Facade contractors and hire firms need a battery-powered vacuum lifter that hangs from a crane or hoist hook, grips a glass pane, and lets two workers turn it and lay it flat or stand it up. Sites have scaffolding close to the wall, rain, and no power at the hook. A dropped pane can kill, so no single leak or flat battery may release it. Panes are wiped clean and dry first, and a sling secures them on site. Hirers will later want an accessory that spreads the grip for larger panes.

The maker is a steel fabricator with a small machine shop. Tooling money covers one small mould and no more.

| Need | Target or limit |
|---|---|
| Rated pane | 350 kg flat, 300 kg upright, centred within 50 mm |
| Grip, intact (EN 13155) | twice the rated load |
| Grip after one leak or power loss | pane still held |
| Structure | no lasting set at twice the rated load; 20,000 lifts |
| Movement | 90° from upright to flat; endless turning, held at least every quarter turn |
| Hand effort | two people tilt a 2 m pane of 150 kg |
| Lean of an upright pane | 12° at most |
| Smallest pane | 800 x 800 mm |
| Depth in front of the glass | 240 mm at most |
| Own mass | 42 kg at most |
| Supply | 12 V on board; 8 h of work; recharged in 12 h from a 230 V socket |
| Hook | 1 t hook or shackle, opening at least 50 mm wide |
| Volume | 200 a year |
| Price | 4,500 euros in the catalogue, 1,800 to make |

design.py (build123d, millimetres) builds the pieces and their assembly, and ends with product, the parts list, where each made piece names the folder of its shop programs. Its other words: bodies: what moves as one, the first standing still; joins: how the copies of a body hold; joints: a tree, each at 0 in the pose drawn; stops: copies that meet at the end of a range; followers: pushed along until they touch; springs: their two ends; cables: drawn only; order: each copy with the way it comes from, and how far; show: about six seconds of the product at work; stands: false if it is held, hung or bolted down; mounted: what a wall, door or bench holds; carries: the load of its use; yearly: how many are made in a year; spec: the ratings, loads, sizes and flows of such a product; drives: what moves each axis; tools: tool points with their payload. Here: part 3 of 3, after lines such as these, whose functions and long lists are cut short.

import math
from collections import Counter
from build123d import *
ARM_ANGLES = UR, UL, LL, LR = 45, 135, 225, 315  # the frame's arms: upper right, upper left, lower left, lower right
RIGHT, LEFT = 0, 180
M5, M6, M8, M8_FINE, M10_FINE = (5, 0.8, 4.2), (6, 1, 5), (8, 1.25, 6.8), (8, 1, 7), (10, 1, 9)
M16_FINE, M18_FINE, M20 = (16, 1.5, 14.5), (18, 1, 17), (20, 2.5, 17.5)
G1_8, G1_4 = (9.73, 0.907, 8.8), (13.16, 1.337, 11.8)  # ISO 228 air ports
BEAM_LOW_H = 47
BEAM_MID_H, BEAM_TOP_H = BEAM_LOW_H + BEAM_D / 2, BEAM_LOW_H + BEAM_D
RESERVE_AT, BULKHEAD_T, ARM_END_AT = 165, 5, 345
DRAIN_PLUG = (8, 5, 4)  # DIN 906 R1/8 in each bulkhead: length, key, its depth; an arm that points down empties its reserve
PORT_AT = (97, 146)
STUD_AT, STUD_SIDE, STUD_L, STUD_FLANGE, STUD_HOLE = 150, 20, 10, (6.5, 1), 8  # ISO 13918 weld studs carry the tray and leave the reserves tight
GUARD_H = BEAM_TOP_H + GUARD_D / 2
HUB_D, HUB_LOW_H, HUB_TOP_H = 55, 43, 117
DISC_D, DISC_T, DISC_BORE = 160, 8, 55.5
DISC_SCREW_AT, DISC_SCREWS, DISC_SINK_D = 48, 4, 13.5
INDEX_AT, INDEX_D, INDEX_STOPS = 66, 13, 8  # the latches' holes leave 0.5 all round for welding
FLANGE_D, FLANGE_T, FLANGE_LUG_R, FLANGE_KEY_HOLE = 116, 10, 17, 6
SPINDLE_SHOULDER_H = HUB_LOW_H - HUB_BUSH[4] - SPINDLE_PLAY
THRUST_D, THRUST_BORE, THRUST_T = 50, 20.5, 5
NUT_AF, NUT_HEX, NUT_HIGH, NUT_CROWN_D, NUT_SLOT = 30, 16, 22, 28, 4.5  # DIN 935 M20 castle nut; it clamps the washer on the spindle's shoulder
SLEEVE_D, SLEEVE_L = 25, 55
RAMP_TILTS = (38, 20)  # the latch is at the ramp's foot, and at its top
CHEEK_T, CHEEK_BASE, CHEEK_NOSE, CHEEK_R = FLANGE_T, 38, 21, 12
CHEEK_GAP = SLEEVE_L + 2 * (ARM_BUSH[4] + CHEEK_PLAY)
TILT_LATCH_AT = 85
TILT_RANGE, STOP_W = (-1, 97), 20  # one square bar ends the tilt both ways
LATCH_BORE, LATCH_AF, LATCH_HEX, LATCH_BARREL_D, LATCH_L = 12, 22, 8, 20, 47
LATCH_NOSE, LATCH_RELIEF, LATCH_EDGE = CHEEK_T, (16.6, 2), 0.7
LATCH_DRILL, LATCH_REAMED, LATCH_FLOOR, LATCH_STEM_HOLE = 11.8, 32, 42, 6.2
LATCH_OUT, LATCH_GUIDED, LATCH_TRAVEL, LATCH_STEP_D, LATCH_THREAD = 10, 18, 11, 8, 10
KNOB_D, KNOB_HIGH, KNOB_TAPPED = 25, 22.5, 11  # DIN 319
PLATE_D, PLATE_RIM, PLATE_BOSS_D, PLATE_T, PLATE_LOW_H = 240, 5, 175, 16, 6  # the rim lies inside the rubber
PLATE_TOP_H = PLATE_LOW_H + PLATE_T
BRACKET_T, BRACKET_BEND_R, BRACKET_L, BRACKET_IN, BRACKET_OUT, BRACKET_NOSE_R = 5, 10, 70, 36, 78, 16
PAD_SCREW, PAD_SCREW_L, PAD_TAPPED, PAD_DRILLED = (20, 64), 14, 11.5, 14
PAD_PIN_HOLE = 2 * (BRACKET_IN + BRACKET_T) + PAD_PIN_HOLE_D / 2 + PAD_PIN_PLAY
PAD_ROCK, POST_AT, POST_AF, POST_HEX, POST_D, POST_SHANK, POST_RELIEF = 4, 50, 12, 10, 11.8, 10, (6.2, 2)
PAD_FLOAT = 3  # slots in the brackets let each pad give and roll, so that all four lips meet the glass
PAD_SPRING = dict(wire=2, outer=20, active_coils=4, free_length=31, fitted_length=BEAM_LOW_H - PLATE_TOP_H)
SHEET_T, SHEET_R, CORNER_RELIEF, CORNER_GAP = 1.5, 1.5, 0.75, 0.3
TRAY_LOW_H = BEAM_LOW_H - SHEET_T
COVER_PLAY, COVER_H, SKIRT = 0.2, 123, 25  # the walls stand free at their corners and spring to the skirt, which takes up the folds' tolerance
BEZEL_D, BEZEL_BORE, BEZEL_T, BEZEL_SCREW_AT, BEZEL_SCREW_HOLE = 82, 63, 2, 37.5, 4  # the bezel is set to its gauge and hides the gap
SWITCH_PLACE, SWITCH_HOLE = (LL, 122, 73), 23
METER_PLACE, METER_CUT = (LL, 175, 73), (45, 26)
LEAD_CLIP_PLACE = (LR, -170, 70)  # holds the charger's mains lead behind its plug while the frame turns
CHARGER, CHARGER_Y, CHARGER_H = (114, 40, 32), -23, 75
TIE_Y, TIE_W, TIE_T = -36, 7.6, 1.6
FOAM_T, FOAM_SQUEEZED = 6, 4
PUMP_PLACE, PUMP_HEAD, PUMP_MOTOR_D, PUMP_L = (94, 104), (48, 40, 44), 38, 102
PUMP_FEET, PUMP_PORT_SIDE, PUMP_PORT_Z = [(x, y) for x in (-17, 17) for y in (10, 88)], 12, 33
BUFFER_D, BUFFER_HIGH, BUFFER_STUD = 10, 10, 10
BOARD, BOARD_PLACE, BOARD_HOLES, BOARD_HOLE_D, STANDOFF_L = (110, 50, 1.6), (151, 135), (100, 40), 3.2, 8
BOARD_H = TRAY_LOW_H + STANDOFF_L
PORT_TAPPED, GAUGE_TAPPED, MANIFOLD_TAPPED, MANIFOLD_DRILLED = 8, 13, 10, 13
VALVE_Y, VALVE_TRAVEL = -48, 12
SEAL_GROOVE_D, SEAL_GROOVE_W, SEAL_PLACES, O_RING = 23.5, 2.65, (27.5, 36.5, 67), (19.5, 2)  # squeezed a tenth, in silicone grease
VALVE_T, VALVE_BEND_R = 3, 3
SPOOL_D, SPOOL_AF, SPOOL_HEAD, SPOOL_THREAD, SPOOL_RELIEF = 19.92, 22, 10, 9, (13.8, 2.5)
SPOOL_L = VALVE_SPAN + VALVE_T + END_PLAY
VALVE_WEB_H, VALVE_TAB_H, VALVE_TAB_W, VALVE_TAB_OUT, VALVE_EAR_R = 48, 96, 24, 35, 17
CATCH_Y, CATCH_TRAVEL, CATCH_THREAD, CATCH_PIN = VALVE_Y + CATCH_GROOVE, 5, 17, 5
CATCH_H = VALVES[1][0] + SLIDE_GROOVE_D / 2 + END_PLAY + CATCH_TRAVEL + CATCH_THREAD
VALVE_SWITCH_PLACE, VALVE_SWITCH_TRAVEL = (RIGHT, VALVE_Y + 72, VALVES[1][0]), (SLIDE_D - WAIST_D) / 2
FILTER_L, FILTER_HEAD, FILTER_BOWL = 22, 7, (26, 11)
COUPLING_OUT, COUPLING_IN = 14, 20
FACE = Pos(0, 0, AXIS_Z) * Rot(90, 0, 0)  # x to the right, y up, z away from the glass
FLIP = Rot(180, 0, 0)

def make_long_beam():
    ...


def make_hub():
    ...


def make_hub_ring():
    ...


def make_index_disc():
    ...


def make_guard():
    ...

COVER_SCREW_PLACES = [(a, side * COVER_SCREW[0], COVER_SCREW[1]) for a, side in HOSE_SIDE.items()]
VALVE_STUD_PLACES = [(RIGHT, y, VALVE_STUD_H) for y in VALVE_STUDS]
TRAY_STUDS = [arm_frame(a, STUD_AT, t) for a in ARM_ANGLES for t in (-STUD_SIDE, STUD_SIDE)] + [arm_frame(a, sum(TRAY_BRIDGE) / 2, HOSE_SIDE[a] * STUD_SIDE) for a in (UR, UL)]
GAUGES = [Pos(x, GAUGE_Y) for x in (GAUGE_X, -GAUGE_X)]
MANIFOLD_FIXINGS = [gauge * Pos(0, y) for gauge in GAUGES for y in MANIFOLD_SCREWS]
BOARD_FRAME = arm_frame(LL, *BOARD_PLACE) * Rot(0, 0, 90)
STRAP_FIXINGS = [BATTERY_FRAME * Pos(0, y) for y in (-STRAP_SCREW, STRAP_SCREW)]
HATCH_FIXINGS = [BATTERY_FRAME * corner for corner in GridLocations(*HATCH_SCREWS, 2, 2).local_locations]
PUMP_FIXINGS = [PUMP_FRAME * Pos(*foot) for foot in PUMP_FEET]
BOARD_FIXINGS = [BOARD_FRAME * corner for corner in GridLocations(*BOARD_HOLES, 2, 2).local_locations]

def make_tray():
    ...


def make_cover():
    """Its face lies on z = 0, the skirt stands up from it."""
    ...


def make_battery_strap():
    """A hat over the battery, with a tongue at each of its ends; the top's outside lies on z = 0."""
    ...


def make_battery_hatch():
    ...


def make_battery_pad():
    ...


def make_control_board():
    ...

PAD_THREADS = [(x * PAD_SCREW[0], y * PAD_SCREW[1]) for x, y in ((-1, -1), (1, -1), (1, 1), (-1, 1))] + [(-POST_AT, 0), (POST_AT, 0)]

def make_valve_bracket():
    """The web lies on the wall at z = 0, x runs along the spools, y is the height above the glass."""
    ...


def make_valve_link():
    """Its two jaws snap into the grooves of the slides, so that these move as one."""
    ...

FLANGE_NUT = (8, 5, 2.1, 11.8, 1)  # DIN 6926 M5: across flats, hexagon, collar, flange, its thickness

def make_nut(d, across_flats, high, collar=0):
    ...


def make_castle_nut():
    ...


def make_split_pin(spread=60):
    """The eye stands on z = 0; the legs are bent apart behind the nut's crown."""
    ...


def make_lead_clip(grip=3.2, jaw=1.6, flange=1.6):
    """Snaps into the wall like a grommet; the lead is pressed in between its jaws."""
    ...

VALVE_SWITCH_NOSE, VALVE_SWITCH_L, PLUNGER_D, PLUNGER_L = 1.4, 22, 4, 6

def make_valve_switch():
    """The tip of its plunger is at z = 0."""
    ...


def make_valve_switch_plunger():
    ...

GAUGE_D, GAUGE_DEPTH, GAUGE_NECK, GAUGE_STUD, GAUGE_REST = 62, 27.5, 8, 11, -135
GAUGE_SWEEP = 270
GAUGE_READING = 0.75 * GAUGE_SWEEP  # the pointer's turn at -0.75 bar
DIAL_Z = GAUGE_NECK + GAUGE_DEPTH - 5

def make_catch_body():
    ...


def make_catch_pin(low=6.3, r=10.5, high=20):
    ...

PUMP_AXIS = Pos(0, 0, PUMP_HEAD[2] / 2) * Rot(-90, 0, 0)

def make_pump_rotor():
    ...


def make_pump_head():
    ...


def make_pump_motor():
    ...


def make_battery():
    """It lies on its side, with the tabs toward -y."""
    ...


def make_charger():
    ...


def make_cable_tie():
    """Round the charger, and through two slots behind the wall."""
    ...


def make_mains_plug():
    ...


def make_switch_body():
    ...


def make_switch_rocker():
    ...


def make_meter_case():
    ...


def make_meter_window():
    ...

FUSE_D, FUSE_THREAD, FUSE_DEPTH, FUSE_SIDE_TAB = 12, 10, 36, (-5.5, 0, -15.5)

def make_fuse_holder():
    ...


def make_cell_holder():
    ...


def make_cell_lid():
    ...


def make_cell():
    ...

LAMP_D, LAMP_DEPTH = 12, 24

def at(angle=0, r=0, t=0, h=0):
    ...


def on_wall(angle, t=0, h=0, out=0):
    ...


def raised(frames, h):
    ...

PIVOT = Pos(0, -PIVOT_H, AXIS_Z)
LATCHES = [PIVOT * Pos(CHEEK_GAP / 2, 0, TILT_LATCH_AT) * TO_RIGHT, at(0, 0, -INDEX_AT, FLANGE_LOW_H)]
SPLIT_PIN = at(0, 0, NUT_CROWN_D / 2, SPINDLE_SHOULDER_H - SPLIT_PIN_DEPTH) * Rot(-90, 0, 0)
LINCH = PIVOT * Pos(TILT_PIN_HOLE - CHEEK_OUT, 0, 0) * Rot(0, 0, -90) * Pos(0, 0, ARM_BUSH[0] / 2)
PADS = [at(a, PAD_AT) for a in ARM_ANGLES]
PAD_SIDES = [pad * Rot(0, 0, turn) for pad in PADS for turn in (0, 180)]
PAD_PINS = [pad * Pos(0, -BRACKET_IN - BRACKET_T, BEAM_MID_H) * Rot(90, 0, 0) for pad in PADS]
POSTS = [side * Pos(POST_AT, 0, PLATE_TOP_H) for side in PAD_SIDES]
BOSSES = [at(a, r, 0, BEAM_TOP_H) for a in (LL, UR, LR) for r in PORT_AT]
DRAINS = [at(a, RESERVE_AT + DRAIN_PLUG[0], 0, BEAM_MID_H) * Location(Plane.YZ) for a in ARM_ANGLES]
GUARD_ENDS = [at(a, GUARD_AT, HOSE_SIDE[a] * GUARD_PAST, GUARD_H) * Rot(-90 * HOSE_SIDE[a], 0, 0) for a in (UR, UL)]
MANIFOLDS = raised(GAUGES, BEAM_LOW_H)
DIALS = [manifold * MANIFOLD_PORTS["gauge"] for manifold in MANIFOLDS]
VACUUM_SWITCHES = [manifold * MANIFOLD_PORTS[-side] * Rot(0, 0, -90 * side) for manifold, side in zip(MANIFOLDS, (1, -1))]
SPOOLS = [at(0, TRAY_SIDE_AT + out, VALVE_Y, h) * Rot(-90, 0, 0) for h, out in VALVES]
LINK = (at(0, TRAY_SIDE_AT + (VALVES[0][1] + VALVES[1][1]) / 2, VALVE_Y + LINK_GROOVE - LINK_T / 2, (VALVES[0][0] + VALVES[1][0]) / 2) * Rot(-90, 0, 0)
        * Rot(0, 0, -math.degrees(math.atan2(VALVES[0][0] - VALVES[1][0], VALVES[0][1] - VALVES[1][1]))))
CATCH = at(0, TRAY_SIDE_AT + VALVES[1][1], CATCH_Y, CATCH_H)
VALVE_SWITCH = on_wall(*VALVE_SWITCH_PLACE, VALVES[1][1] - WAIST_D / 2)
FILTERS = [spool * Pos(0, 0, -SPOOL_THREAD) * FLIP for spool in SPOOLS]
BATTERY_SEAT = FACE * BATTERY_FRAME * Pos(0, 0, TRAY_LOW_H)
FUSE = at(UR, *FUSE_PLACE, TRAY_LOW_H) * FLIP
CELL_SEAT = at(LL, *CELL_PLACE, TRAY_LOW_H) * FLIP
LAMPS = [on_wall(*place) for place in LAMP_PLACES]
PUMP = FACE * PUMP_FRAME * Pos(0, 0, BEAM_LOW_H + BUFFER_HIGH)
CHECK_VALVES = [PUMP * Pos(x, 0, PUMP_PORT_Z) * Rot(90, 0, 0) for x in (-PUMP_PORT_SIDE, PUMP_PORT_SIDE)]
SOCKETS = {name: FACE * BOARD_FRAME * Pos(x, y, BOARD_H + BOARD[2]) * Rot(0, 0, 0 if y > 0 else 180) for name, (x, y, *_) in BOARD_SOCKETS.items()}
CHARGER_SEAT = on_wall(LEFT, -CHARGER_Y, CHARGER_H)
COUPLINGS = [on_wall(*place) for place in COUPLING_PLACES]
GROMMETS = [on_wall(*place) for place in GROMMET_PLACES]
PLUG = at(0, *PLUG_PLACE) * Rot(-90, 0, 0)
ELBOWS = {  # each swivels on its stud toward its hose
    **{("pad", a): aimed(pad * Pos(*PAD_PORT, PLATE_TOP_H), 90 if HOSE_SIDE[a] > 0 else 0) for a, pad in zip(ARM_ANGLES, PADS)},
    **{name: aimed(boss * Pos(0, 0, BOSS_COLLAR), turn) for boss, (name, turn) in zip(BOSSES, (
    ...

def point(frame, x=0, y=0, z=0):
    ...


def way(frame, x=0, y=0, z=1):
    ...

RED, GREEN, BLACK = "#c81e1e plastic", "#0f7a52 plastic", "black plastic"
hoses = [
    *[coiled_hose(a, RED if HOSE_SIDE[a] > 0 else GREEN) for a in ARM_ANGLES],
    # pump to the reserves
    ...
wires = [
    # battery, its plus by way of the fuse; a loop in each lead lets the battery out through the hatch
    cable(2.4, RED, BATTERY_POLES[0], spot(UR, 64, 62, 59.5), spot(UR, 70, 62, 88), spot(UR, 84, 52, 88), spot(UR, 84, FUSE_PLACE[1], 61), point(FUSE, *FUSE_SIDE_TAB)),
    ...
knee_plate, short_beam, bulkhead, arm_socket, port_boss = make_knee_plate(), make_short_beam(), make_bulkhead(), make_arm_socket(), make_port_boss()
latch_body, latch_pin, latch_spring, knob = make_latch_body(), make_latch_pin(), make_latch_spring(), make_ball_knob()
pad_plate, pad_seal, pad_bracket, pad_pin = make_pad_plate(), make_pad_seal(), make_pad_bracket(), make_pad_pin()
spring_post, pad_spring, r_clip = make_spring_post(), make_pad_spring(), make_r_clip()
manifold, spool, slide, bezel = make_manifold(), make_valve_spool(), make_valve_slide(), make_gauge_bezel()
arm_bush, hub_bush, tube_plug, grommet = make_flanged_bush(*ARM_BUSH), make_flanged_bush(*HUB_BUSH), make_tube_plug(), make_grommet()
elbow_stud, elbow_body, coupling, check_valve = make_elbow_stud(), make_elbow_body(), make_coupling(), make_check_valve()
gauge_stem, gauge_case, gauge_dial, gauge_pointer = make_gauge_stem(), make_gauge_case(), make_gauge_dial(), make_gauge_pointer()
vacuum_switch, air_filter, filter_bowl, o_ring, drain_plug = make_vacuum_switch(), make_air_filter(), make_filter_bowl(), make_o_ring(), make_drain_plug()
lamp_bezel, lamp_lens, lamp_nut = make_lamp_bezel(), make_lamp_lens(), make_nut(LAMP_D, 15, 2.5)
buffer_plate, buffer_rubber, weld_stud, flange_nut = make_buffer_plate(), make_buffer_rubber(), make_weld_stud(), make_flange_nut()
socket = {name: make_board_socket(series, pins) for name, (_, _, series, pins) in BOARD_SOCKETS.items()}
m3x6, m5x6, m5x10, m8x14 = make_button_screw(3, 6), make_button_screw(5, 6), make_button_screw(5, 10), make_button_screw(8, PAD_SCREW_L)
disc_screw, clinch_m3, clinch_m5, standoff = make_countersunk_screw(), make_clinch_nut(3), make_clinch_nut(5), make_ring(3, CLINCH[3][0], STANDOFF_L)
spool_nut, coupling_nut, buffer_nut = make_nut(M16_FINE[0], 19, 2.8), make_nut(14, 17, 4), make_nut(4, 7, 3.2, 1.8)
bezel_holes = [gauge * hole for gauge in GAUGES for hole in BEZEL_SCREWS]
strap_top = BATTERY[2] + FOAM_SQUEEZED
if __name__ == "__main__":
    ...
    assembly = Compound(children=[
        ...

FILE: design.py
        at(h=SPINDLE_SHOULDER_H - THRUST_T) * FLIP * make_castle_nut(),  # Spindle nut-1
        SPLIT_PIN * make_split_pin(),  # Split pin-1
        *[latch * latch_body for latch in LATCHES],  # Latch body
        *[latch * latch_pin for latch in LATCHES],  # Latch pin
        *[latch * Pos(0, 0, LATCH_GUIDED) * latch_spring for latch in LATCHES],  # Latch spring
        *[latch * Pos(0, 0, LATCH_L) * knob for latch in LATCHES],  # Latch knob

        at(LR, h=BEAM_MID_H) * make_long_beam(),  # Long beam-1
        *[at(a, h=BEAM_MID_H) * short_beam for a in (LL, UR)],  # Short beam
        *[at(a, RESERVE_AT, 0, BEAM_MID_H) * Location(Plane.YZ) * bulkhead for a in ARM_ANGLES],  # Bulkhead
        *[at(a, h=BEAM_MID_H) * arm_socket for a in ARM_ANGLES],  # Arm socket
        *[boss * port_boss for boss in BOSSES],  # Port boss
        *[drain * drain_plug for drain in DRAINS],  # Drain plug
        at(h=HUB_LOW_H) * make_hub(),  # Hub-1
        at(h=BEAM_TOP_H) * make_hub_ring(),  # Hub ring-1
        at(h=GUARD_H) * make_guard(),  # Guard-1
        *[end * tube_plug for end in GUARD_ENDS],  # Guard plug
        *[place * hub_bush for place in (at(h=HUB_TOP_H), at(h=HUB_LOW_H) * FLIP)],  # Hub bush
        at(h=HUB_TOP_H - DISC_T) * make_index_disc(),  # Index disc-1
        *[at(h=HUB_TOP_H) * place * disc_screw for place in PolarLocations(DISC_SCREW_AT, DISC_SCREWS)],  # Disc screw

        at(h=TRAY_LOW_H) * make_tray(),  # Tray-1
        *[place * FLIP * weld_stud for place in raised(TRAY_STUDS, BEAM_LOW_H)],  # Tray stud
        *[place * FLIP * flange_nut for place in raised(TRAY_STUDS, TRAY_LOW_H)],  # Tray nut
        *[on_wall(*place, -SHEET_T) * FLIP * clinch_m5 for place in COVER_SCREW_PLACES],  # Wall nut
        *[place * FLIP * clinch_m5 for place in raised(STRAP_FIXINGS, TRAY_LOW_H)],  # Floor nut
        *[place * clinch_m5 for place in raised(HATCH_FIXINGS, BEAM_LOW_H)],  # Hatch nut
        at(h=COVER_H) * Rot(0, 180, 0) * make_cover(),  # Cover-1
        *[on_wall(*place, COVER_PLAY + SHEET_T) * m5x10 for place in COVER_SCREW_PLACES],  # Cover screw
        *[place * bezel for place in raised(GAUGES, COVER_H)],  # Gauge bezel
        *[place * FLIP * clinch_m3 for place in raised(bezel_holes, COVER_H - SHEET_T)],  # Bezel nut
        *[place * m3x6 for place in raised(bezel_holes, COVER_H + BEZEL_T)],  # Bezel screw

        *[pad * Pos(0, 0, PLATE_LOW_H) * pad_plate for pad in PADS],  # Pad plate
        *[pad * pad_seal for pad in PADS],  # Pad seal
        *[side * Pos(0, -BRACKET_IN, PLATE_TOP_H) * pad_bracket for side in PAD_SIDES],  # Pad bracket
        *[side * Pos(x, -PAD_SCREW[1], PLATE_TOP_H + BRACKET_T) * m8x14 for side in PAD_SIDES for x in (-PAD_SCREW[0], PAD_SCREW[0])],  # Pad screw
        *[post * spring_post for post in POSTS],  # Spring post
        *[post * pad_spring for post in POSTS],  # Pad spring
        *[pin * pad_pin for pin in PAD_PINS],  # Pad pin
        *[pin * Pos(0, 0, -PAD_PIN_HOLE) * Rot(0, 180, 0) * r_clip for pin in PAD_PINS],  # Pad clip

        *[place * manifold for place in MANIFOLDS],  # Manifold
        *[place * FLIP * m5x10 for place in raised(MANIFOLD_FIXINGS, TRAY_LOW_H)],  # Manifold screw
        *[dial * gauge_stem for dial in DIALS],  # Gauge stem
        *[dial * gauge_case for dial in DIALS],  # Gauge case
        *[dial * gauge_dial for dial in DIALS],  # Gauge dial
        *[dial * Rot(0, 0, GAUGE_READING) * gauge_pointer for dial in DIALS],  # Gauge pointer
        *[place * vacuum_switch for place in VACUUM_SWITCHES],  # Vacuum switch
        *[place * elbow_stud for place in ELBOWS.values()],  # Elbow stud
        *[place * elbow_body for place in ELBOWS.values()],  # Elbow body
        *[place * coupling for place in COUPLINGS],  # Hose coupling
        *[place * Pos(0, 0, -SHEET_T) * FLIP * coupling_nut for place in COUPLINGS],  # Coupling nut
        *[place * grommet for place in GROMMETS],  # Grommet
        on_wall(*LEAD_CLIP_PLACE) * make_lead_clip(),  # Lead clip-1

        on_wall(RIGHT) * make_valve_bracket(),  # Valve bracket-1
        *[on_wall(*place) * FLIP * weld_stud for place in VALVE_STUD_PLACES],  # Valve stud
        *[on_wall(*place, -SHEET_T) * FLIP * flange_nut for place in VALVE_STUD_PLACES],  # Valve nut
        *[place * spool for place in SPOOLS],  # Valve spool
        *[place * Pos(0, 0, -VALVE_T) * FLIP * spool_nut for place in SPOOLS],  # Spool nut
        *[place * slide for place in SPOOLS],  # Valve slide
        *[place * Pos(0, 0, z) * o_ring for place in SPOOLS for z in SEAL_PLACES],  # Slide seal
        LINK * make_valve_link(),  # Valve link-1
        *[place * air_filter for place in FILTERS],  # Air filter
        *[place * filter_bowl for place in FILTERS],  # Filter bowl
        CATCH * make_catch_body(),  # Catch body-1
        CATCH * make_catch_pin(),  # Catch pin-1
        CATCH * Pos(0, 0, VALVE_TAB_H - CATCH_H) * make_nut(M10_FINE[0], 16, 5),  # Catch nut-1
        VALVE_SWITCH * make_valve_switch(),  # Valve switch-1
        VALVE_SWITCH * make_valve_switch_plunger(),  # Valve switch plunger-1
        on_wall(*VALVE_SWITCH_PLACE, -SHEET_T) * FLIP * make_nut(M8_FINE[0], 13, 4),  # Valve switch nut-1

        PUMP * make_pump_head(),  # Pump head-1
        PUMP * make_pump_motor(),  # Pump motor-1
        PUMP * make_pump_rotor(),  # Pump rotor-1
        *[place * check_valve for place in CHECK_VALVES],  # Check valve
        *[place * buffer_plate for place in raised(PUMP_FIXINGS, BEAM_LOW_H)],  # Buffer foot
        *[place * buffer_rubber for place in raised(PUMP_FIXINGS, BEAM_LOW_H)],  # Buffer rubber
        *[place * FLIP * buffer_plate for place in raised(PUMP_FIXINGS, BEAM_LOW_H + BUFFER_HIGH)],  # Buffer head
        *[place * FLIP * buffer_nut for place in raised(PUMP_FIXINGS, TRAY_LOW_H)],  # Buffer nut

        BATTERY_SEAT * make_battery(),  # Battery-1
        BATTERY_SEAT * Pos(0, 0, strap_top - FOAM_T) * make_battery_pad(),  # Battery pad-1
        BATTERY_SEAT * Pos(0, 0, strap_top + SHEET_T) * Rot(0, 180, 0) * make_battery_strap(),  # Battery strap-1
        *[place * m5x6 for place in raised(STRAP_FIXINGS, BEAM_LOW_H + SHEET_T)],  # Strap screw
        BATTERY_SEAT * Pos(0, 0, -SHEET_T) * make_battery_hatch(),  # Battery hatch-1
        *[place * FLIP * m5x6 for place in raised(HATCH_FIXINGS, TRAY_LOW_H - SHEET_T)],  # Hatch screw
        CELL_SEAT * make_cell_holder(),  # Cell holder-1
        CELL_SEAT * make_cell_lid(),  # Cell lid-1
        CELL_SEAT * make_cell(),  # Backup cell-1
        FUSE * make_fuse_holder(),  # Fuse holder-1
        FUSE * Pos(0, 0, -SHEET_T) * FLIP * make_nut(FUSE_D, 15, 3),  # Fuse holder nut-1
        FACE * BOARD_FRAME * Pos(0, 0, BOARD_H) * make_control_board(),  # Control board-1
        *[place * standoff for place in raised(BOARD_FIXINGS, TRAY_LOW_H)],  # Standoff
        *[place * m3x6 for place in raised(BOARD_FIXINGS, BOARD_H + BOARD[2])],  # Board screw
        SOCKETS["J1"] * socket["J1"],  # Supply socket-1
        SOCKETS["J2"] * socket["J2"],  # Switch socket-1
        SOCKETS["J3"] * socket["J3"],  # Power socket-1
        SOCKETS["J4"] * socket["J4"],  # Charger socket-1
        SOCKETS["J5"] * socket["J5"],  # Meter socket-1
        *[SOCKETS[name] * socket["J6"] for name in ("J6", "J7")],  # Sensor socket
        SOCKETS["J8"] * socket["J8"],  # Signal socket-1
        SOCKETS["J9"] * socket["J9"],  # Release socket-1
        SOCKETS["J10"] * socket["J10"],  # Backup socket-1
        on_wall(*SWITCH_PLACE) * make_switch_body(),  # Main switch-1
        on_wall(*SWITCH_PLACE) * make_switch_rocker(),  # Main switch rocker-1
        on_wall(*METER_PLACE) * make_meter_case(),  # Battery meter-1
        on_wall(*METER_PLACE) * make_meter_window(),  # Battery meter window-1
        LAMPS[0] * lamp_bezel,  # Warning lamp-1
        LAMPS[0] * lamp_lens,  # Warning lamp lens-1
        LAMPS[0] * Pos(0, 0, -SHEET_T) * FLIP * lamp_nut,  # Warning lamp nut-1
        LAMPS[1] * lamp_bezel,  # Ready lamp-1
        LAMPS[1] * lamp_lens,  # Ready lamp lens-1
        LAMPS[1] * Pos(0, 0, -SHEET_T) * FLIP * lamp_nut,  # Ready lamp nut-1
        CHARGER_SEAT * make_charger(),  # Charger-1

        on_wall(LEFT, -TIE_Y, CHARGER_H) * make_cable_tie(),  # Charger tie-1
        PLUG * make_mains_plug(),  # Mains plug-1
    ])

# ---------------------------------------------------------------- the product

S235, S355, ALLOY, TURNING = "mild steel S235", "structural steel S355", "alloy steel 42CrMo4", "free-cutting steel 11SMnPb30"
AL_SHEET, AL_BAR = "aluminium 5052-H32", "aluminium 6061-T6"
WHITE, ZINC, DULL_ZINC = "#eeece4 paint", "zinc steel", "#9c998f zinc steel"


def copies(name, *numbers):
    """The copies 1 to n, or those from the first number to the second."""
    first, last = numbers if len(numbers) == 2 else (1, numbers[0])
    return [f"{name}-{k}" for k in range(first, last + 1)]


def made(name, material, finish, **more):
    return {name: {"folder": name.lower().replace(" ", "_"), "material": material, "finish": finish, **more}}


def unit(sold_as, **parts):
    """A bought unit; each of its parts has a material, a finish, grams and perhaps more."""
    return {name.replace("_", " "): {"bought": sold_as, "material": material, "finish": finish, "grams": grams, **dict(*more)}
            for name, (material, finish, grams, *more) in parts.items()}


def thread(size, male, start, end, frame=Pos()):
    return {"male": male, "d": size[0], "pitch": size[1], "from": list(point(frame, z=start)), "to": list(point(frame, z=end))}


def threads(*listed):
    return {"threads": list(listed)}


def put(names, heading, travel, **more):
    return {"put": [names] if isinstance(names, str) else names, "from": heading, "travel": travel, **more}


def each(names, frames, travel, sense=1):
    """One step for each, along the z of its place."""
    return [put(name, way(frame, z=sense), travel) for name, frame in zip(names, frames)]


def group(name, first, *steps):
    return {"group": name, "steps": [{"put": [first] if isinstance(first, str) else first}, *steps]}


def elbow_parts(key):
    k = list(ELBOWS).index(key) + 1
    return [f"Elbow {part}-{k}" for part in ("stud", "body")]


def fit_elbows(*keys):
    return [put(elbow_parts(key), way(ELBOWS[key]), 10) for key in keys]


def pad_parts(k):
    return [f"Pad plate-{k}", f"Pad seal-{k}", *[c for name in ("Pad bracket", "Spring post", "Pad spring") for c in copies(name, 2 * k - 1, 2 * k)],
            *copies("Pad screw", 4 * k - 3, 4 * k), *elbow_parts(("pad", ARM_ANGLES[k - 1]))]


M4, M12_FINE, M14_FINE = (4, 0.7), (12, 1), (14, 1)
PORT_STUD = thread(G1_8, True, 0, -6)
FRONT, BACK, ABOVE, BELOW, EAST, WEST = [0, -1, 0], [0, 1, 0], [0, 0, 1], [0, 0, -1], [1, 0, 0], [-1, 0, 0]
PAD_NUMBERS = range(1, len(PADS) + 1)
SOCKET_PIECES = {"J1": "Supply socket", "J2": "Switch socket", "J3": "Power socket", "J4": "Charger socket", "J5": "Meter socket",
                 "J6": "Sensor socket", "J7": "Sensor socket", "J8": "Signal socket", "J9": "Release socket", "J10": "Backup socket"}
SOCKET_COPIES = [copy for name, count in Counter(SOCKET_PIECES.values()).items() for copy in copies(name, count)]

pieces = {
    **made("Lifting arm", S355, WHITE), **made("Arm crank", S355, WHITE), **made("Knee plate", S355, WHITE), **made("Eye plate", S355, WHITE),
    **made("Pivot sleeve", S355, WHITE), **made("Latch sleeve", S355, WHITE), **made("Latch ramp", S355, WHITE),
    **made("Head flange", S355, DULL_ZINC, **threads(thread(M18_FINE, False, 0, FLANGE_T, Pos(0, -INDEX_AT)))),
    **made("Spindle", S355, DULL_ZINC), **made("Left cheek", S355, DULL_ZINC),
    **made("Right cheek", S355, DULL_ZINC, **threads(thread(M18_FINE, False, 0, CHEEK_T, Pos(0, TILT_LATCH_AT)))),
    **made("Tilt stop", S355, DULL_ZINC), **made("Tilt pin", ALLOY, ZINC), **made("Thrust washer", "steel C45", ZINC),
    **made("Latch body", TURNING, "blackened steel", **threads(thread(M18_FINE, True, 0, LATCH_NOSE - LATCH_RELIEF[1]))),
    **made("Latch pin", ALLOY, "blackened steel"), **made("Latch spring", "stainless steel 304", "stainless steel"),
    **made("Long beam", S355, WHITE), **made("Short beam", S355, WHITE), **made("Bulkhead", S355, WHITE), **made("Arm socket", S355, WHITE),
    **made("Port boss", S235, WHITE), **made("Hub", S355, WHITE), **made("Hub ring", S355, WHITE), **made("Guard", S235, WHITE),
    **made("Index disc", S355, DULL_ZINC), **made("Tray", "steel DC01", WHITE), **made("Cover", AL_SHEET, "#cf1d22 paint"),
    **made("Gauge bezel", AL_SHEET, "#1c8a52 paint"),
    **made("Pad plate", AL_BAR, "aluminium", **threads(*[thread(M8, False, PLATE_T, PLATE_T - PAD_TAPPED, Pos(*place)) for place in PAD_THREADS])),
    **made("Pad seal", "rubber EPDM", "#575854 rubber"), **made("Pad bracket", "high-yield steel S700MC", ZINC),
    **made("Pad pin", ALLOY, ZINC), **made("Pad spring", "stainless steel 304", "stainless steel"),
    **made("Spring post", TURNING, ZINC, **threads(thread(M8, True, -POST_RELIEF[1], -POST_SHANK))),
    **made("Manifold", AL_BAR, "aluminium"), **made("Valve bracket", S235, "black paint"),
    **made("Valve spool", "brass C360", "nickel", **threads(thread(M16_FINE, True, -SPOOL_RELIEF[1], -SPOOL_THREAD),
           thread(G1_8, False, -SPOOL_THREAD, PORT_TAPPED - SPOOL_THREAD), thread(G1_8, False, SPOOL_L + SPOOL_HEAD, SPOOL_L + SPOOL_HEAD - PORT_TAPPED))),
    **made("Valve slide", AL_BAR, "#26344e anodised aluminium"), **made("Valve link", "acetal (POM)", BLACK),
    **made("Battery strap", "steel DC01", ZINC), **made("Battery hatch", "steel DC01", WHITE), **made("Battery pad", "foam", "black foam"),
    **made("Control board", "FR4", "green plastic"),

    **{name: {"bought": size} for size, names in {
        "ISO7380 M3x6": ("Bezel screw", "Board screw"), "ISO7380 M5x6": ("Strap screw", "Hatch screw"),
        "ISO7380 M5x10": ("Cover screw", "Manifold screw"), "ISO7380 M8x14": ("Pad screw",), "ISO10642 M6x16": ("Disc screw",),
        "ISO4035 M8x1": ("Valve switch nut",), "ISO4035 M10x1": ("Catch nut",), "ISO10511 M4": ("Buffer nut",), "ISO7089 M16": ("Tilt washer",), "ISO2338 4x14": ("Dowel",),
        "CLINCH M5": ("Wall nut", "Floor nut", "Hatch nut"), "CLINCH M3": ("Bezel nut",), "STANDOFF M3x8": ("Standoff",), "ORING 19.5x2": ("Slide seal",),
    }.items() for name in names},
    **unit("flanged composite bush 16 x 18 x 17, flange 24", Tilt_bush=("mild steel strip with sintered bronze and PTFE lining", "tin-plated steel", 8)),
    **unit("flanged composite bush 35 x 39 x 16, flange 47", Hub_bush=("mild steel strip with sintered bronze and PTFE lining", "tin-plated steel", 36)),
    **unit("weld stud M5 x 10, ISO 13918 PT, steel 4.8, copper plated", **dict.fromkeys(("Tray_stud", "Valve_stud"), (S235, "copper plated steel", 1.4, threads(thread(M5, True, 2, STUD_L))))),
    **unit("nylon-insert flange nut M5, class 8, zinc plated, DIN 6926", **dict.fromkeys(("Tray_nut", "Valve_nut"), ("steel, class 8", ZINC, 2.3, threads(thread(M5, False, 0, FLANGE_NUT[1] + FLANGE_NUT[2]))))),
    **unit("castle nut M20, class 8, zinc plated, DIN 935", Spindle_nut=("steel, class 8", ZINC, 75, threads(thread(M20, False, 0, NUT_HEX)))),
    **unit("opened split pin ISO1234 4 x 40, zinc-plated steel", Split_pin=("mild steel", ZINC, 4, {"set": True})),
    **unit("taper screw plug DIN906 R1/8, steel, hexagon socket 5", Drain_plug=(S235, ZINC, 3.6, threads(thread(G1_8, True, 0, -DRAIN_PLUG[0])))),
    **unit("linch pin 4.5 x 42, shaft up to 25, DIN 11023", Linch_pin=("mild steel", ZINC, 8.2), Linch_pin_ring=("spring steel", ZINC, 3.3, {"flexible": True})),
    **unit("R-clip 2.5 mm, for 9 to 13 mm pin, DIN11024, zinc-plated", Pad_clip=("spring steel", ZINC, 4.1, {"flexible": True})),
    **unit("ball knob DIN 319 C25, M6, black", Latch_knob=("phenolic plastic", "polished black plastic", 10.8, threads(thread(M6, False, 0, KNOB_TAPPED)))),
    **unit("tube end plug or cap, plug for tube dia. 25 x 1-2.5", Guard_plug=("polyethylene", "white plastic", 2.9)),
    **unit("nylon snap grommet for a 12 mm hole in 1.5 mm sheet, bore 9", Grommet=("pa66", BLACK, 0.5)),
    **unit("nylon snap-in clip for a 6.4 mm lead, for a 12 mm hole in 1.5 mm sheet", Lead_clip=("pa66", BLACK, 0.9)),
    **unit("push-in angle fitting G1/8 for 6 mm hose, for vacuum", Elbow_stud=("brass", "nickel", 8.9, threads(PORT_STUD)), Elbow_body=("pbt", BLACK, 4.2)),
    **unit("bulkhead push-in union M14x1, 6 mm tube, open bore, for vacuum", Hose_coupling=("brass", "nickel", 26, threads(thread(M14_FINE, True, 0, 2.5 - COUPLING_IN)))),
    **unit("hex lock nut M14x1, 17 across flats, 4 high", Coupling_nut=("brass", "nickel", 3.5, threads(thread(M14_FINE, False, 0, 4)))),
    **unit("hex lock nut M16x1.5, 19 across flats, 2.8 high", Spool_nut=("brass", "nickel", 3.1, threads(thread(M16_FINE, False, 0, 2.8)))),
    **unit("non-return valve G1/8 with inlet strainer, 6 mm tube, for vacuum, flow from tube to thread", Check_valve=("brass", "nickel", 22, threads(PORT_STUD))),
    **unit("in-line vacuum filter and water trap G1/8, 50 micron, clear bowl", Filter_bowl=("pc", "clear", 2.3),
           Air_filter=("brass", "nickel", 28, threads(PORT_STUD, thread(G1_8, False, FILTER_L, FILTER_L - PORT_TAPPED)))),
    **unit("vacuum switch G1/8, 12 V 1 A, IP65, two contacts: one closes at -73 and opens at -77 kPa, one is closed beyond -70 kPa", Vacuum_switch=("brass", BLACK, 60, threads(PORT_STUD))),
    **unit("ball plunger limit switch M8x1, normally open, 24 V 0.1 A, 1 N, IP67", Valve_switch_plunger=("stainless steel", "stainless steel", 0.5),
           Valve_switch=("stainless steel", "stainless steel", 6, threads(thread(M8_FINE, True, -VALVE_SWITCH_NOSE, -VALVE_SWITCH_NOSE - VALVE_SWITCH_L)))),
    **unit("back-entry pressure gauge 63, vacuum -1 to 0 bar, G1/4", Gauge_stem=("brass", "brass", 32, threads(thread(G1_4, True, 0, -GAUGE_STUD))),
           Gauge_case=(S235, "stainless steel", 77), Gauge_dial=("aluminium", "white paint", 3.8), Gauge_pointer=("aluminium", "black paint", 0.37)),
    **unit("index plunger M10x1, pin 5, travel 5, no rest position", Catch_body=(ZINC, ZINC, 10, threads(thread(M10_FINE, True, -1, -CATCH_THREAD))),
           Catch_pin=("steel pin, blackened, with a pa6 knob", "black", 10)),
    **unit("diaphragm vacuum pump with DC motor 12 V 30 W, 16 l/min, -85 kPa, two inlets G1/8",
           Pump_head=("aluminium", "dark grey paint", 220, threads(*[thread(M4, False, 0, BUFFER_STUD + 1, Pos(*foot)) for foot in PUMP_FEET[::2]],
                      *[thread(G1_8, False, 0, -PORT_TAPPED, Pos(x, 0, PUMP_PORT_Z) * Rot(90, 0, 0)) for x in (-PUMP_PORT_SIDE, PUMP_PORT_SIDE)])),
           Pump_rotor=("steel", "steel", 110), Pump_motor=("steel", ZINC, 220, threads(*[thread(M4, False, 0, BUFFER_STUD + 1, Pos(*foot)) for foot in PUMP_FEET[1::2]]))),
    **unit("rubber buffer mount 10 x 10 M4, two studs 10 mm", Buffer_foot=(ZINC, ZINC, 1.5, threads(thread(M4, True, 0, -BUFFER_STUD))),
           Buffer_rubber=("rubber, 55 shore a", "black", 0.7, {"flexible": True}), Buffer_head=(ZINC, ZINC, 1.5, threads(thread(M4, True, 0, -BUFFER_STUD)))),
    **unit("sealed lead battery 12 V 7 Ah, 151 x 65 x 94", Battery=("ABS", "dark grey plastic", 2200)),
    **unit("panel fuse holder 5 x 20, M12x1, 10 A, with an 8 A slow fuse", Fuse_holder=("pa66", BLACK, 6, threads(thread(M12_FINE, True, 0, -FUSE_THREAD))),
           Fuse_holder_nut=("pa66", BLACK, 0.4, threads(thread(M12_FINE, False, 0, 3)))),
    **unit("snap-in panel holder with lid, cut-out 31 x 22, and 9 V battery 6LR61 alkaline", Cell_holder=("pa66", BLACK, 13), Cell_lid=("pa66", BLACK, 1.2),
           Backup_cell=("steel case with cells", "grey paint", 46)),
    **unit("JST VH header and plug, 2 pins, 10 A", Power_socket=("PA6", "white plastic", 1.2)),
    **unit("JST VH header and plug, 3 pins, 10 A", Switch_socket=("PA6", "white plastic", 1.7)),
    **unit("JST VH header and plug, 4 pins, 10 A", Sensor_socket=("PA6", "white plastic", 2.2)),
    **unit("JST NV header and plug, 2 pins, 10 A", Meter_socket=("PA6", "white plastic", 1.5)),
    **unit("JST NV header and plug, 3 pins, 10 A", Supply_socket=("PA6", "white plastic", 2.1)),
    **unit("JST XA header and plug, 2 pins, 3 A", Charger_socket=("PA6", "white plastic", 0.6)),
    **unit("JST XA header and plug, 3 pins, 3 A", Backup_socket=("PA6", "white plastic", 0.7)),
    **unit("JST XA header and plug, 4 pins, 3 A", Signal_socket=("PA6", "white plastic", 0.9)),
    **unit("JST XA header and plug, 5 pins, 3 A", Release_socket=("PA6", "white plastic", 1)),
    **unit("round rocker switch, hole 23, on-off, 16 A 250 V", Main_switch=("pa6", BLACK, 6), Main_switch_rocker=("pc", BLACK, 2.5)),
    **unit("snap-in battery meter 12 V, cut-out 45 x 26", Battery_meter=("ABS", BLACK, 20), Battery_meter_window=("pc", "#6b5a3c plastic", 1)),
    **unit("red LED lamp 12 V 20 mA in a metal bezel M12x1", Warning_lamp=("brass", "nickel", 11.8, threads(thread(M12_FINE, True, 0, 2 - LAMP_DEPTH))),
           Warning_lamp_lens=("pc", "red plastic", 0.21), Warning_lamp_nut=("brass", "nickel", 1.7, threads(thread(M12_FINE, False, 0, 2.5)))),
    **unit("green LED lamp 12 V 20 mA in a metal bezel M12x1", Ready_lamp=("brass", "nickel", 11.8, threads(thread(M12_FINE, True, 0, 2 - LAMP_DEPTH))),
           Ready_lamp_lens=("pc", "green plastic", 0.21), Ready_lamp_nut=("brass", "nickel", 1.7, threads(thread(M12_FINE, False, 0, 2.5)))),
    **unit("lead battery charger 230 V to 14.4 V 1 A, double-insulated (class II), sealed", Charger=("ABS V0", "#8d8a82 plastic", 190)),
    **unit("UV-stable nylon tie, 7.6 wide, 200 long", Charger_tie=("pa66", BLACK, 3.1, {"flexible": True})),
    **unit("European mains plug CEE 7/17, 16 A, rewireable", Mains_plug=("pvc", BLACK, 35)),
}

# The mains plug hangs free on its lead, the main switch's rocker tips, and the elbows and pad pins can turn: each is listed with what carries it
bodies = {
    "arm": ["Lifting arm-1", "Arm crank-1", *copies("Knee plate", 2), "Eye plate-1", "Pivot sleeve-1", "Latch sleeve-1", "Latch ramp-1", *copies("Tilt bush", 2)],
    "head": ["Head flange-1", "Spindle-1", "Left cheek-1", "Right cheek-1", "Tilt stop-1", "Dowel-1", "Tilt pin-1", "Tilt washer-1",
             "Thrust washer-1", "Spindle nut-1", "Split pin-1", *copies("Latch body", 2), *copies("Latch spring", 2)],
    "linch pin": ["Linch pin-1", "Linch pin ring-1"],
    "tilt latch": ["Latch pin-1", "Latch knob-1"],
    "rotation latch": ["Latch pin-2", "Latch knob-2"],
    "frame": [
        *[copy for count, names in {
            1: ("Long beam", "Hub", "Hub ring", "Guard", "Index disc", "Tray", "Cover", "Valve bracket", "Catch body", "Catch nut", "Pump head", "Pump motor",
                "Battery", "Battery pad", "Battery strap", "Fuse holder", "Fuse holder nut", "Control board", "Main switch", "Main switch rocker", "Battery meter", "Battery meter window",
                "Warning lamp", "Warning lamp lens", "Warning lamp nut", "Ready lamp", "Ready lamp lens", "Ready lamp nut", "Charger", "Charger tie", "Mains plug",
                "Battery hatch", "Cell holder", "Cell lid", "Backup cell", "Valve switch", "Valve switch nut", "Lead clip"),
            2: ("Short beam", "Guard plug", "Hub bush", "Floor nut", "Gauge bezel", "Manifold", "Gauge stem", "Gauge case", "Gauge dial",
                "Vacuum switch", "Valve stud", "Valve nut", "Valve spool", "Spool nut", "Air filter", "Filter bowl", "Check valve", "Strap screw"),
            4: ("Bulkhead", "Arm socket", "Disc screw", "Wall nut", "Cover screw", "Pad pin", "Pad clip", "Manifold screw", "Hose coupling", "Coupling nut",
                "Buffer foot", "Buffer rubber", "Buffer head", "Buffer nut", "Standoff", "Board screw", "Drain plug", "Hatch nut", "Hatch screw"),
            5: ("Grommet",), 6: ("Port boss", "Bezel nut", "Bezel screw"), 10: ("Tray stud", "Tray nut"),
        }.items() for name in names for copy in copies(name, count)],
        *SOCKET_COPIES,
        *[part for key in ELBOWS if key[0] != "pad" for part in elbow_parts(key)]],
    **{f"pad {k}": pad_parts(k) for k in PAD_NUMBERS},
    "slides": [*copies("Valve slide", 2), *copies("Slide seal", 6), "Valve link-1"],
    "valve switch": ["Valve switch plunger-1"],
    "catch": ["Catch pin-1"],
    "pump rotor": ["Pump rotor-1"],
    **{f"pointer {k}": [f"Gauge pointer-{k}"] for k in (1, 2)},
}

RESERVE_BEAMS = ("Short beam-2", "Long beam-1", "Short beam-1", "Long beam-1")  # by arm
joins = [
    # MAG welds, but for the studs; those of the beams are tight, since the beams hold the vacuum
    # the seams under the hub ring are ground flush and leak-tested before it goes on; the seam of ramp and sleeve is ground flush, and so is the mitre's before the knee plates cover it
    *[[a, b, "weld"] for a, b in [
        ("Arm crank-1", "Lifting arm-1"), ("Eye plate-1", "Arm crank-1"), ("Pivot sleeve-1", "Lifting arm-1"), ("Latch sleeve-1", "Lifting arm-1"),
        *[(part, tube) for part in copies("Knee plate", 2) for tube in ("Lifting arm-1", "Arm crank-1")],
        ("Latch ramp-1", "Lifting arm-1"), ("Latch ramp-1", "Latch sleeve-1"),
        *[(part, "Head flange-1") for part in ("Spindle-1", "Left cheek-1", "Right cheek-1")], ("Tilt stop-1", "Left cheek-1"), ("Tilt stop-1", "Right cheek-1"),
        *[(part, "Long beam-1") for part in ("Hub-1", "Hub ring-1", *copies("Short beam", 2))], *[("Hub ring-1", part) for part in copies("Short beam", 2)],
        *zip(copies("Bulkhead", 4), RESERVE_BEAMS), *zip(copies("Arm socket", 4), copies("Bulkhead", 4)), *[("Guard-1", part) for part in copies("Arm socket", 4)],
        *zip(copies("Port boss", 6), [part for part in (*copies("Short beam", 2), "Long beam-1") for _ in PORT_AT]),
        *zip(copies("Tray stud", 10), [part for part in RESERVE_BEAMS for _ in range(2)] + copies("Arm socket", 2)),
        *[(part, "Valve bracket-1") for part in copies("Valve stud", 2)]]],
    # the wrapped bushes and the plugs are oversize as sold and are drawn at the size of their seats
    *[[part, holder, "press"] for holder, parts in {
        "Pivot sleeve-1": copies("Tilt bush", 2), "Left cheek-1": ["Dowel-1"], "Hub-1": copies("Hub bush", 2), "Guard-1": copies("Guard plug", 2), "Cover-1": copies("Bezel nut", 6),
        "Tray-1": [*copies("Wall nut", 4), *copies("Floor nut", 2), *copies("Hatch nut", 4), *copies("Standoff", 4)]}.items() for part in parts],
    *[[f"Pad seal-{k}", f"Pad plate-{k}", "overmould"] for k in PAD_NUMBERS],
    *[[f"Pad clip-{k}", f"Pad pin-{k}", "clamp"] for k in PAD_NUMBERS],
    ["Linch pin ring-1", "Linch pin-1", "snap"],  # the ring is hinged in the pin's head and springs shut
    *[["Valve link-1", slide, "snap"] for slide in copies("Valve slide", 2)],  # shut in between the slides once the spools are in
    *[[part, "Tray-1", "snap"] for part in ("Main switch-1", "Battery meter-1", "Cell holder-1", "Lead clip-1", *copies("Grommet", 5))],
    *[[part, "Control board-1", "solder"] for part in SOCKET_COPIES],
    ["Battery pad-1", "Battery strap-1", "glue"], ["Charger tie-1", "Charger-1", "tie"], ["Charger tie-1", "Tray-1", "tie"],
    # joined by their makers
    ["Warning lamp lens-1", "Warning lamp-1", "press"], ["Ready lamp lens-1", "Ready lamp-1", "press"], ["Battery meter window-1", "Battery meter-1", "glue"],
    ["Cell lid-1", "Cell holder-1", "snap"],
    *[[f"Gauge dial-{k}", f"Gauge case-{k}", "press"] for k in (1, 2)],
]

joints = [
    {"name": "tilt", "type": "hinge", "on": "arm", "moves": "head", "at": list(PIVOT.position), "axis": WEST, "range": list(TILT_RANGE),
     "after": {"tilt latch": LATCH_TRAVEL}, "holds_by": ["Latch pin-1", "Latch sleeve-1"]},  # latched upright; flat, the pane hangs under the pin by its weight
    {"name": "rotation", "type": "hinge", "on": "head", "moves": "frame", "at": list(at(h=BEAM_MID_H).position), "axis": FRONT,
     "after": {"rotation latch": LATCH_TRAVEL}, "holds_by": ["Latch pin-2", "Index disc-1"]},
    *[{"name": name, "type": "slide", "on": "head", "moves": name, "at": list(latch.position), "axis": way(latch), "range": [0, LATCH_TRAVEL]}
      for name, latch in zip(("tilt latch", "rotation latch"), LATCHES)],
    *[{"name": f"pad {k}", "type": "turn-slide", "on": "frame", "moves": f"pad {k}", "at": list(point(pad, z=BEAM_MID_H)), "axis": FRONT, "about": way(pad, 0, 1, 0),
       "range": {"slide": [0, PAD_FLOAT], "turn": [-PAD_ROCK, PAD_ROCK]}} for k, pad in zip(PAD_NUMBERS, PADS)],
    {"name": "linch pin", "type": "hinge", "on": "head", "moves": "linch pin", "at": list(LINCH.position), "axis": ABOVE, "slack": True},
    {"name": "catch", "type": "slide", "on": "frame", "moves": "catch", "at": list(CATCH.position), "axis": FRONT, "range": [0, CATCH_TRAVEL]},
    {"name": "release", "type": "slide", "on": "frame", "moves": "slides", "at": list(SPOOLS[0].position), "axis": ABOVE, "range": [0, VALVE_TRAVEL],
     "after": {"catch": CATCH_TRAVEL}, "holds_by": ["Slide seal-1", "Valve spool-1"]},
    {"name": "valve switch", "type": "slide", "on": "frame", "moves": "valve switch", "at": list(VALVE_SWITCH.position), "axis": WEST, "range": [0, VALVE_SWITCH_TRAVEL]},
    {"name": "pump", "type": "hinge", "on": "frame", "moves": "pump rotor", "at": list(point(PUMP * PUMP_AXIS, z=PUMP_L / 2)), "axis": way(PUMP * PUMP_AXIS)},
    *[{"name": f"gauge {k}", "type": "hinge", "on": "frame", "moves": f"pointer {k}", "at": list(point(dial, z=DIAL_Z)), "axis": FRONT,
       "range": [-GAUGE_READING, GAUGE_SWEEP - GAUGE_READING], "holds_by": "load"} for k, dial in enumerate(DIALS, 1)],
]

stops = [
    *[{"joint": "tilt", "at": end, "between": ["Lifting arm-1", "Tilt stop-1"]} for end in TILT_RANGE],
    *[{"joint": name, "at": end, "between": [f"{part}-{k}", f"Latch body-{k}"]}
      for k, name in ((1, "tilt latch"), (2, "rotation latch")) for end, part in ((0, "Latch knob"), (LATCH_TRAVEL, "Latch pin"))],
    *[{"joint": "release", "at": end, "between": ["Valve slide-1", "Valve bracket-1"]} for end in (0, VALVE_TRAVEL)],
    *[{"joint": f"pad {k}.slide", "at": end, "between": [f"Pad bracket-{2 * k}", f"Pad pin-{k}"]} for k in PAD_NUMBERS for end in (0, PAD_FLOAT)],
    *[{"joint": f"pad {k}.turn", "at": end, "between": [f"Spring post-{post}", f"Arm socket-{k}"]} for k in PAD_NUMBERS for end, post in ((-PAD_ROCK, 2 * k - 1), (PAD_ROCK, 2 * k))],
]

springs = [
    *[{"copy": f"Latch spring-{k}", "from": [name, list(point(latch, z=LATCH_GUIDED))], "to": ["head", list(point(latch, z=LATCH_FLOOR))]}
      for k, name, latch in zip((1, 2), ("tilt latch", "rotation latch"), LATCHES)],
    *[{"copy": f"Pad spring-{k + 1}", "from": [f"pad {k // 2 + 1}", list(post.position)], "to": ["frame", list(point(post, z=PAD_SPRING["fitted_length"]))]} for k, post in enumerate(POSTS)],
]

# Arm, head, frame and valve bracket are coated after their last weld, tray and cover once their cut edges are rounded to 0.5. The pad seal is compression moulded on its plate, not poured
# The reserves are rinsed through their drains after the last hole is tapped, and oiled inside; the drain plugs take sealant.
# Screws, posts, latch bodies and knobs are set with medium thread lock; the latches and the ramp are greased, and the board's plugs take contact grease.
order = [
    group("arm", "Lifting arm-1", put("Arm crank-1", ABOVE, 30), put("Knee plate-1", EAST, 20), put("Knee plate-2", WEST, 20), put("Eye plate-1", BACK, 20), put(["Pivot sleeve-1", "Latch sleeve-1"], EAST, 60),
          put("Latch ramp-1", EAST, 20), put("Tilt bush-1", EAST, 25), put("Tilt bush-2", WEST, 25)),
    *[group(f"latch {k}", f"Latch body-{k}", put(f"Latch spring-{k}", way(latch, z=-1), 50), put(f"Latch pin-{k}", way(latch, z=-1), 65), put(f"Latch knob-{k}", way(latch), 15))
      for k, latch in enumerate(LATCHES, 1)],
    group("head", "Head flange-1", put("Spindle-1", FRONT, 130), put(["Left cheek-1", "Right cheek-1"], FRONT, 20), put("Tilt stop-1", FRONT, 70)),
    *[group(f"pad {k}", f"Pad plate-{k}", {"put": [f"Pad seal-{k}"], "in_place": "poured"}, put(copies("Spring post", 2 * k - 1, 2 * k), FRONT, 15),
            put(copies("Pad bracket", 2 * k - 1, 2 * k), FRONT, 30), put(copies("Pad screw", 4 * k - 3, 4 * k), FRONT, 20), *fit_elbows(("pad", a)),
            put(copies("Pad spring", 2 * k - 1, 2 * k), FRONT, 30)) for k, a in zip(PAD_NUMBERS, ARM_ANGLES)],
    group("slides", "Valve slide-2", put("Valve link-1", way(LINK, 1, 0, 0), 20), put("Valve slide-1", way(LINK, 1, 0, 0), 20),
          *[put(f"Slide seal-{k}", BELOW if k % 3 else ABOVE, 45) for k in (2, 1, 3, 5, 4, 6)]),
    group("valve", "Valve bracket-1", put(copies("Valve stud", 2), WEST, 12), put("@slides", EAST, 80), put(copies("Valve spool", 2), ABOVE, 130), put(copies("Spool nut", 2), BELOW, 12),
          *[put([f"Air filter-{k}", f"Filter bowl-{k}"], BELOW, 10) for k in (1, 2)], *fit_elbows(("inlet", 1), ("outlet", 1), ("inlet", 0), ("outlet", 0)),
          put("Catch nut-1", FRONT, 10), put(["Catch body-1", "Catch pin-1"], FRONT, 30)),
    *[group(f"manifold {k}", f"Manifold-{k}", put(f"Vacuum switch-{k}", way(switch), 10), *fit_elbows(("supply", side), ("lower pad", side), ("upper pad", side)),
            put([f"Gauge {part}-{k}" for part in ("stem", "case", "dial", "pointer")], FRONT, 40))
      for k, side, switch in zip((1, 2), (1, -1), VACUUM_SWITCHES)],
    group("pump", ["Pump head-1", "Pump motor-1", "Pump rotor-1"], *each(copies("Check valve", 2), CHECK_VALVES, 10),
          *[put([f"Buffer foot-{k}", f"Buffer rubber-{k}", f"Buffer head-{k}"], BACK, 15) for k in range(1, 5)]),
    group("board", "Control board-1", put(SOCKET_COPIES, FRONT, 10)),
    group("strap", "Battery strap-1", put("Battery pad-1", BACK, 75)),
    group("tray", "Tray-1", *each(copies("Wall nut", 4), COUPLINGS, 10, -1), put([*copies("Floor nut", 2), *copies("Standoff", 4)], BACK, 12), put(copies("Hatch nut", 4), FRONT, 12),
          *each(copies("Grommet", 5), GROMMETS, 10), put("Lead clip-1", way(on_wall(*LEAD_CLIP_PLACE)), 10), *each(copies("Hose coupling", 4), COUPLINGS, 25), *each(copies("Coupling nut", 4), COUPLINGS, 25, -1),
          put(["Main switch-1", "Main switch rocker-1"], way(on_wall(LL)), 30), put(["Battery meter-1", "Battery meter window-1"], way(on_wall(LL)), 30),
          *[step for lamp in ("Ready lamp", "Warning lamp") for step in (put([f"{lamp}-1", f"{lamp} lens-1"], WEST, 30), put(f"{lamp} nut-1", EAST, 30))],
          put("Fuse holder-1", BACK, 40), put("Fuse holder nut-1", FRONT, 40), put(["Cell holder-1", "Backup cell-1", "Cell lid-1"], BACK, 60),
          put("@valve", EAST, 20), put(copies("Valve nut", 2), WEST, 12), put(["Valve switch-1", "Valve switch plunger-1"], WEST, 15), put("Valve switch nut-1", WEST, 25),
          put("Charger-1", WEST, 20), {"put": ["Charger tie-1"], "in_place": "tied"},
          put("@board", FRONT, 80), put(copies("Board screw", 4), FRONT, 12), put("@pump", FRONT, 90), put(copies("Buffer nut", 4), BACK, 15),
          put("@strap", FRONT, 85), put(copies("Strap screw", 2), FRONT, 80)),
    group("cover", "Cover-1", put(copies("Bezel nut", 6), BACK, 30), put(copies("Gauge bezel", 2), FRONT, 10), put(copies("Bezel screw", 6), FRONT, 10)),
    group("frame", "Long beam-1", put("Hub-1", FRONT, 60), *[put(f"Short beam-{k}", way(at(a), 1, 0, 0), 20) for k, a in ((1, LL), (2, UR))],
          put(copies("Port boss", 6), FRONT, 15),
          *[put(f"{name}-{k}", way(pad, 1, 0, 0), 20) for name in ("Bulkhead", "Arm socket") for k, pad in zip(PAD_NUMBERS, PADS)],
          put("Hub ring-1", FRONT, 25), put("Guard-1", FRONT, 30), put(copies("Tray stud", 10), BACK, 12)),

    {"put": ["@frame"]},
    *each(copies("Guard plug", 2), GUARD_ENDS, 20), *each(copies("Drain plug", 4), DRAINS, 185), put("Hub bush-1", FRONT, 20), put("Hub bush-2", BACK, 20),
    *fit_elbows("red link low", "red from pump", "red link high", "red to valve", "green from pump", "green to valve"),
    put("@tray", BACK, 110), put(copies("Tray nut", 10), BACK, 12),
    put("@manifold 1", FRONT, 85), put("@manifold 2", FRONT, 85), put(copies("Manifold screw", 4), BACK, 15),
    put("Index disc-1", FRONT, 15), put(copies("Disc screw", 4), FRONT, 20),
    put("@head", FRONT, 125), put("Thrust washer-1", BACK, 35), put("Spindle nut-1", BACK, 30), put("Split pin-1", ABOVE, 45),
    # For service the cover comes off with arm and latches in place: arm laid flat, frame turned 45 degrees, cover tipped over the rotation knob and slid along the arm.
    {"put": ["@cover"], "path": [[0, -22, 0], [0, 0, 35], [0, -100, 0]]}, *each(copies("Cover screw", 4), COUPLINGS, 15), put("@latch 2", FRONT, 25),
    put("Dowel-1", WEST, 15), put("@arm", FRONT, 80), put("Tilt pin-1", WEST, 100), put("Tilt washer-1", EAST, 20), put(["Linch pin-1", "Linch pin ring-1"], ABOVE, 55), put("@latch 1", EAST, 25),
    # to change the battery, the two upper pads are unpinned and the hatch comes off
    put("Battery-1", BACK, 85), put("Battery hatch-1", BACK, 15), put(copies("Hatch screw", 4), BACK, 12),
    *[step for k, pad in zip(PAD_NUMBERS, PADS) for step in (
        put(f"@pad {k}", BACK, 50), put(f"Pad pin-{k}", way(pad, 0, -1, 0), 95), put(f"Pad clip-{k}", way(pad, 1, 0, 0), 30))],
    put("Mains plug-1", BELOW, 20),
]

# Supply: the 12 V 7 Ah battery, through the 8 A fuse beside it: J1, 1.25 mm2 wires. The charger, 14.4 V 1 A, feeds it through a diode: J4.
# Working rail, 12 V, behind the main switch on J2:
#   pump, 2.5 A (6 A at the start): J3, behind its own 3 A resettable fuse, switched by Q1 with a flyback diode, 1 mm2 wires
#   vacuum switches: J6 and J7, behind a 0.5 A resettable fuse; either pump contact turns Q1 on; the other two, in series, light the ready lamp, 20 mA: J8
#   battery meter, 10 mA: J5
# Warning rail, 12 V from ahead of the main switch through a 0.5 A resettable fuse of its own, or else 9 V from the back-up cell on J10:
#   buzzer, 30 mA, and warning lamp, 15 mA, on J8; they are on unless both circuits hold -70 kPa and the working rail has 11 V
#   valve switch: J9; it closes at release only, and stops pump and warning. With the valve at grip, a lifter that is switched off warns.
# Nothing electric vents the pads: with a flat battery the non-return valves and the reserves hold the glass. A hose that pulls out opens its circuit, and so warns.
product = {
    "name": "Vacuum glass lifter, 350 kg, four pads",
    "yearly": 200,
    "pieces": pieces,
    "bodies": bodies,
    "joins": joins,
    "joints": joints,
    "stops": stops,
    "followers": [{"joint": "valve switch", "between": ["Valve switch plunger-1", "Valve slide-2"], "toward": -1}],
    "springs": springs,
    "cables": hoses + wires,
    "order": order,
    "stands": False,
    "mounted": ["Eye plate-1"],  # it hangs on a hook, free to swing, and leans 10 degrees under an upright pane
    # Tilt and rotation are moved by hand; the only motor is the pump's, 19 W at the shaft at 3000 rpm.
    "drives": [{"joint": "pump", "by": ["Pump motor-1", "Pump rotor-1"], "rated": 0.06, "peak": 0.15, "speed": 18000}],
    "tools": [{"on": "Long beam-1", "at": list(at().position), "payload_kg": 350}],  # the four pads share the pane; the point is their middle
    "carries": [{"on": copies("Pad plate", 4), "newtons": 3430}],
    "spec": {"grams": 38000, "volts": 12, "run_hours": 8,
             # the 0.8 bar are a vacuum, which draws air from the pads to the reserves
             "flows": [{"of": "air", "bar": 0.8, "in": list(point(spool, z=-SPOOL_THREAD / 4)), "out": list(point(spool, z=SPOOL_L)),
                        "open": {"release": 0}, "shut": {"release": VALVE_TRAVEL}, "bore": 1.5} for spool in SPOOLS]},
    "show": [
        # lay the pane flat and let it go
        {"move": {"tilt latch": LATCH_TRAVEL}, "seconds": 0.3},
        {"move": {"tilt": 90}, "seconds": 1.2},
        {"move": {"tilt latch": 0, "catch": CATCH_TRAVEL}, "seconds": 0.2},
        {"move": {"release": VALVE_TRAVEL, "gauge 1": -GAUGE_READING, "gauge 2": -GAUGE_READING}, "seconds": 0.4},
        # grip the next one and raise it; the latch rides up the ramp and drops in
        {"move": {"release": 0, "pump": 1440, "gauge 1": 0, "gauge 2": 0}, "seconds": 0.5},
        {"move": {"catch": 0, "tilt": RAMP_TILTS[0]}, "seconds": 0.7},
        {"move": {"tilt": RAMP_TILTS[1], "tilt latch": LATCH_OUT - (CHEEK_GAP - SLEEVE_L) / 2}, "seconds": 0.4},
        {"move": {"tilt": 0}, "seconds": 0.4},
        {"move": {"tilt latch": 0}, "seconds": 0.1},
        # turn it on end, and back
        {"move": {"rotation latch": LATCH_TRAVEL}, "seconds": 0.2},
        {"move": {"rotation": 90}, "seconds": 0.9},
        {"move": {"rotation": 0}, "seconds": 0.9},
        {"move": {"rotation latch": 0}, "seconds": 0.2},
    ],
}
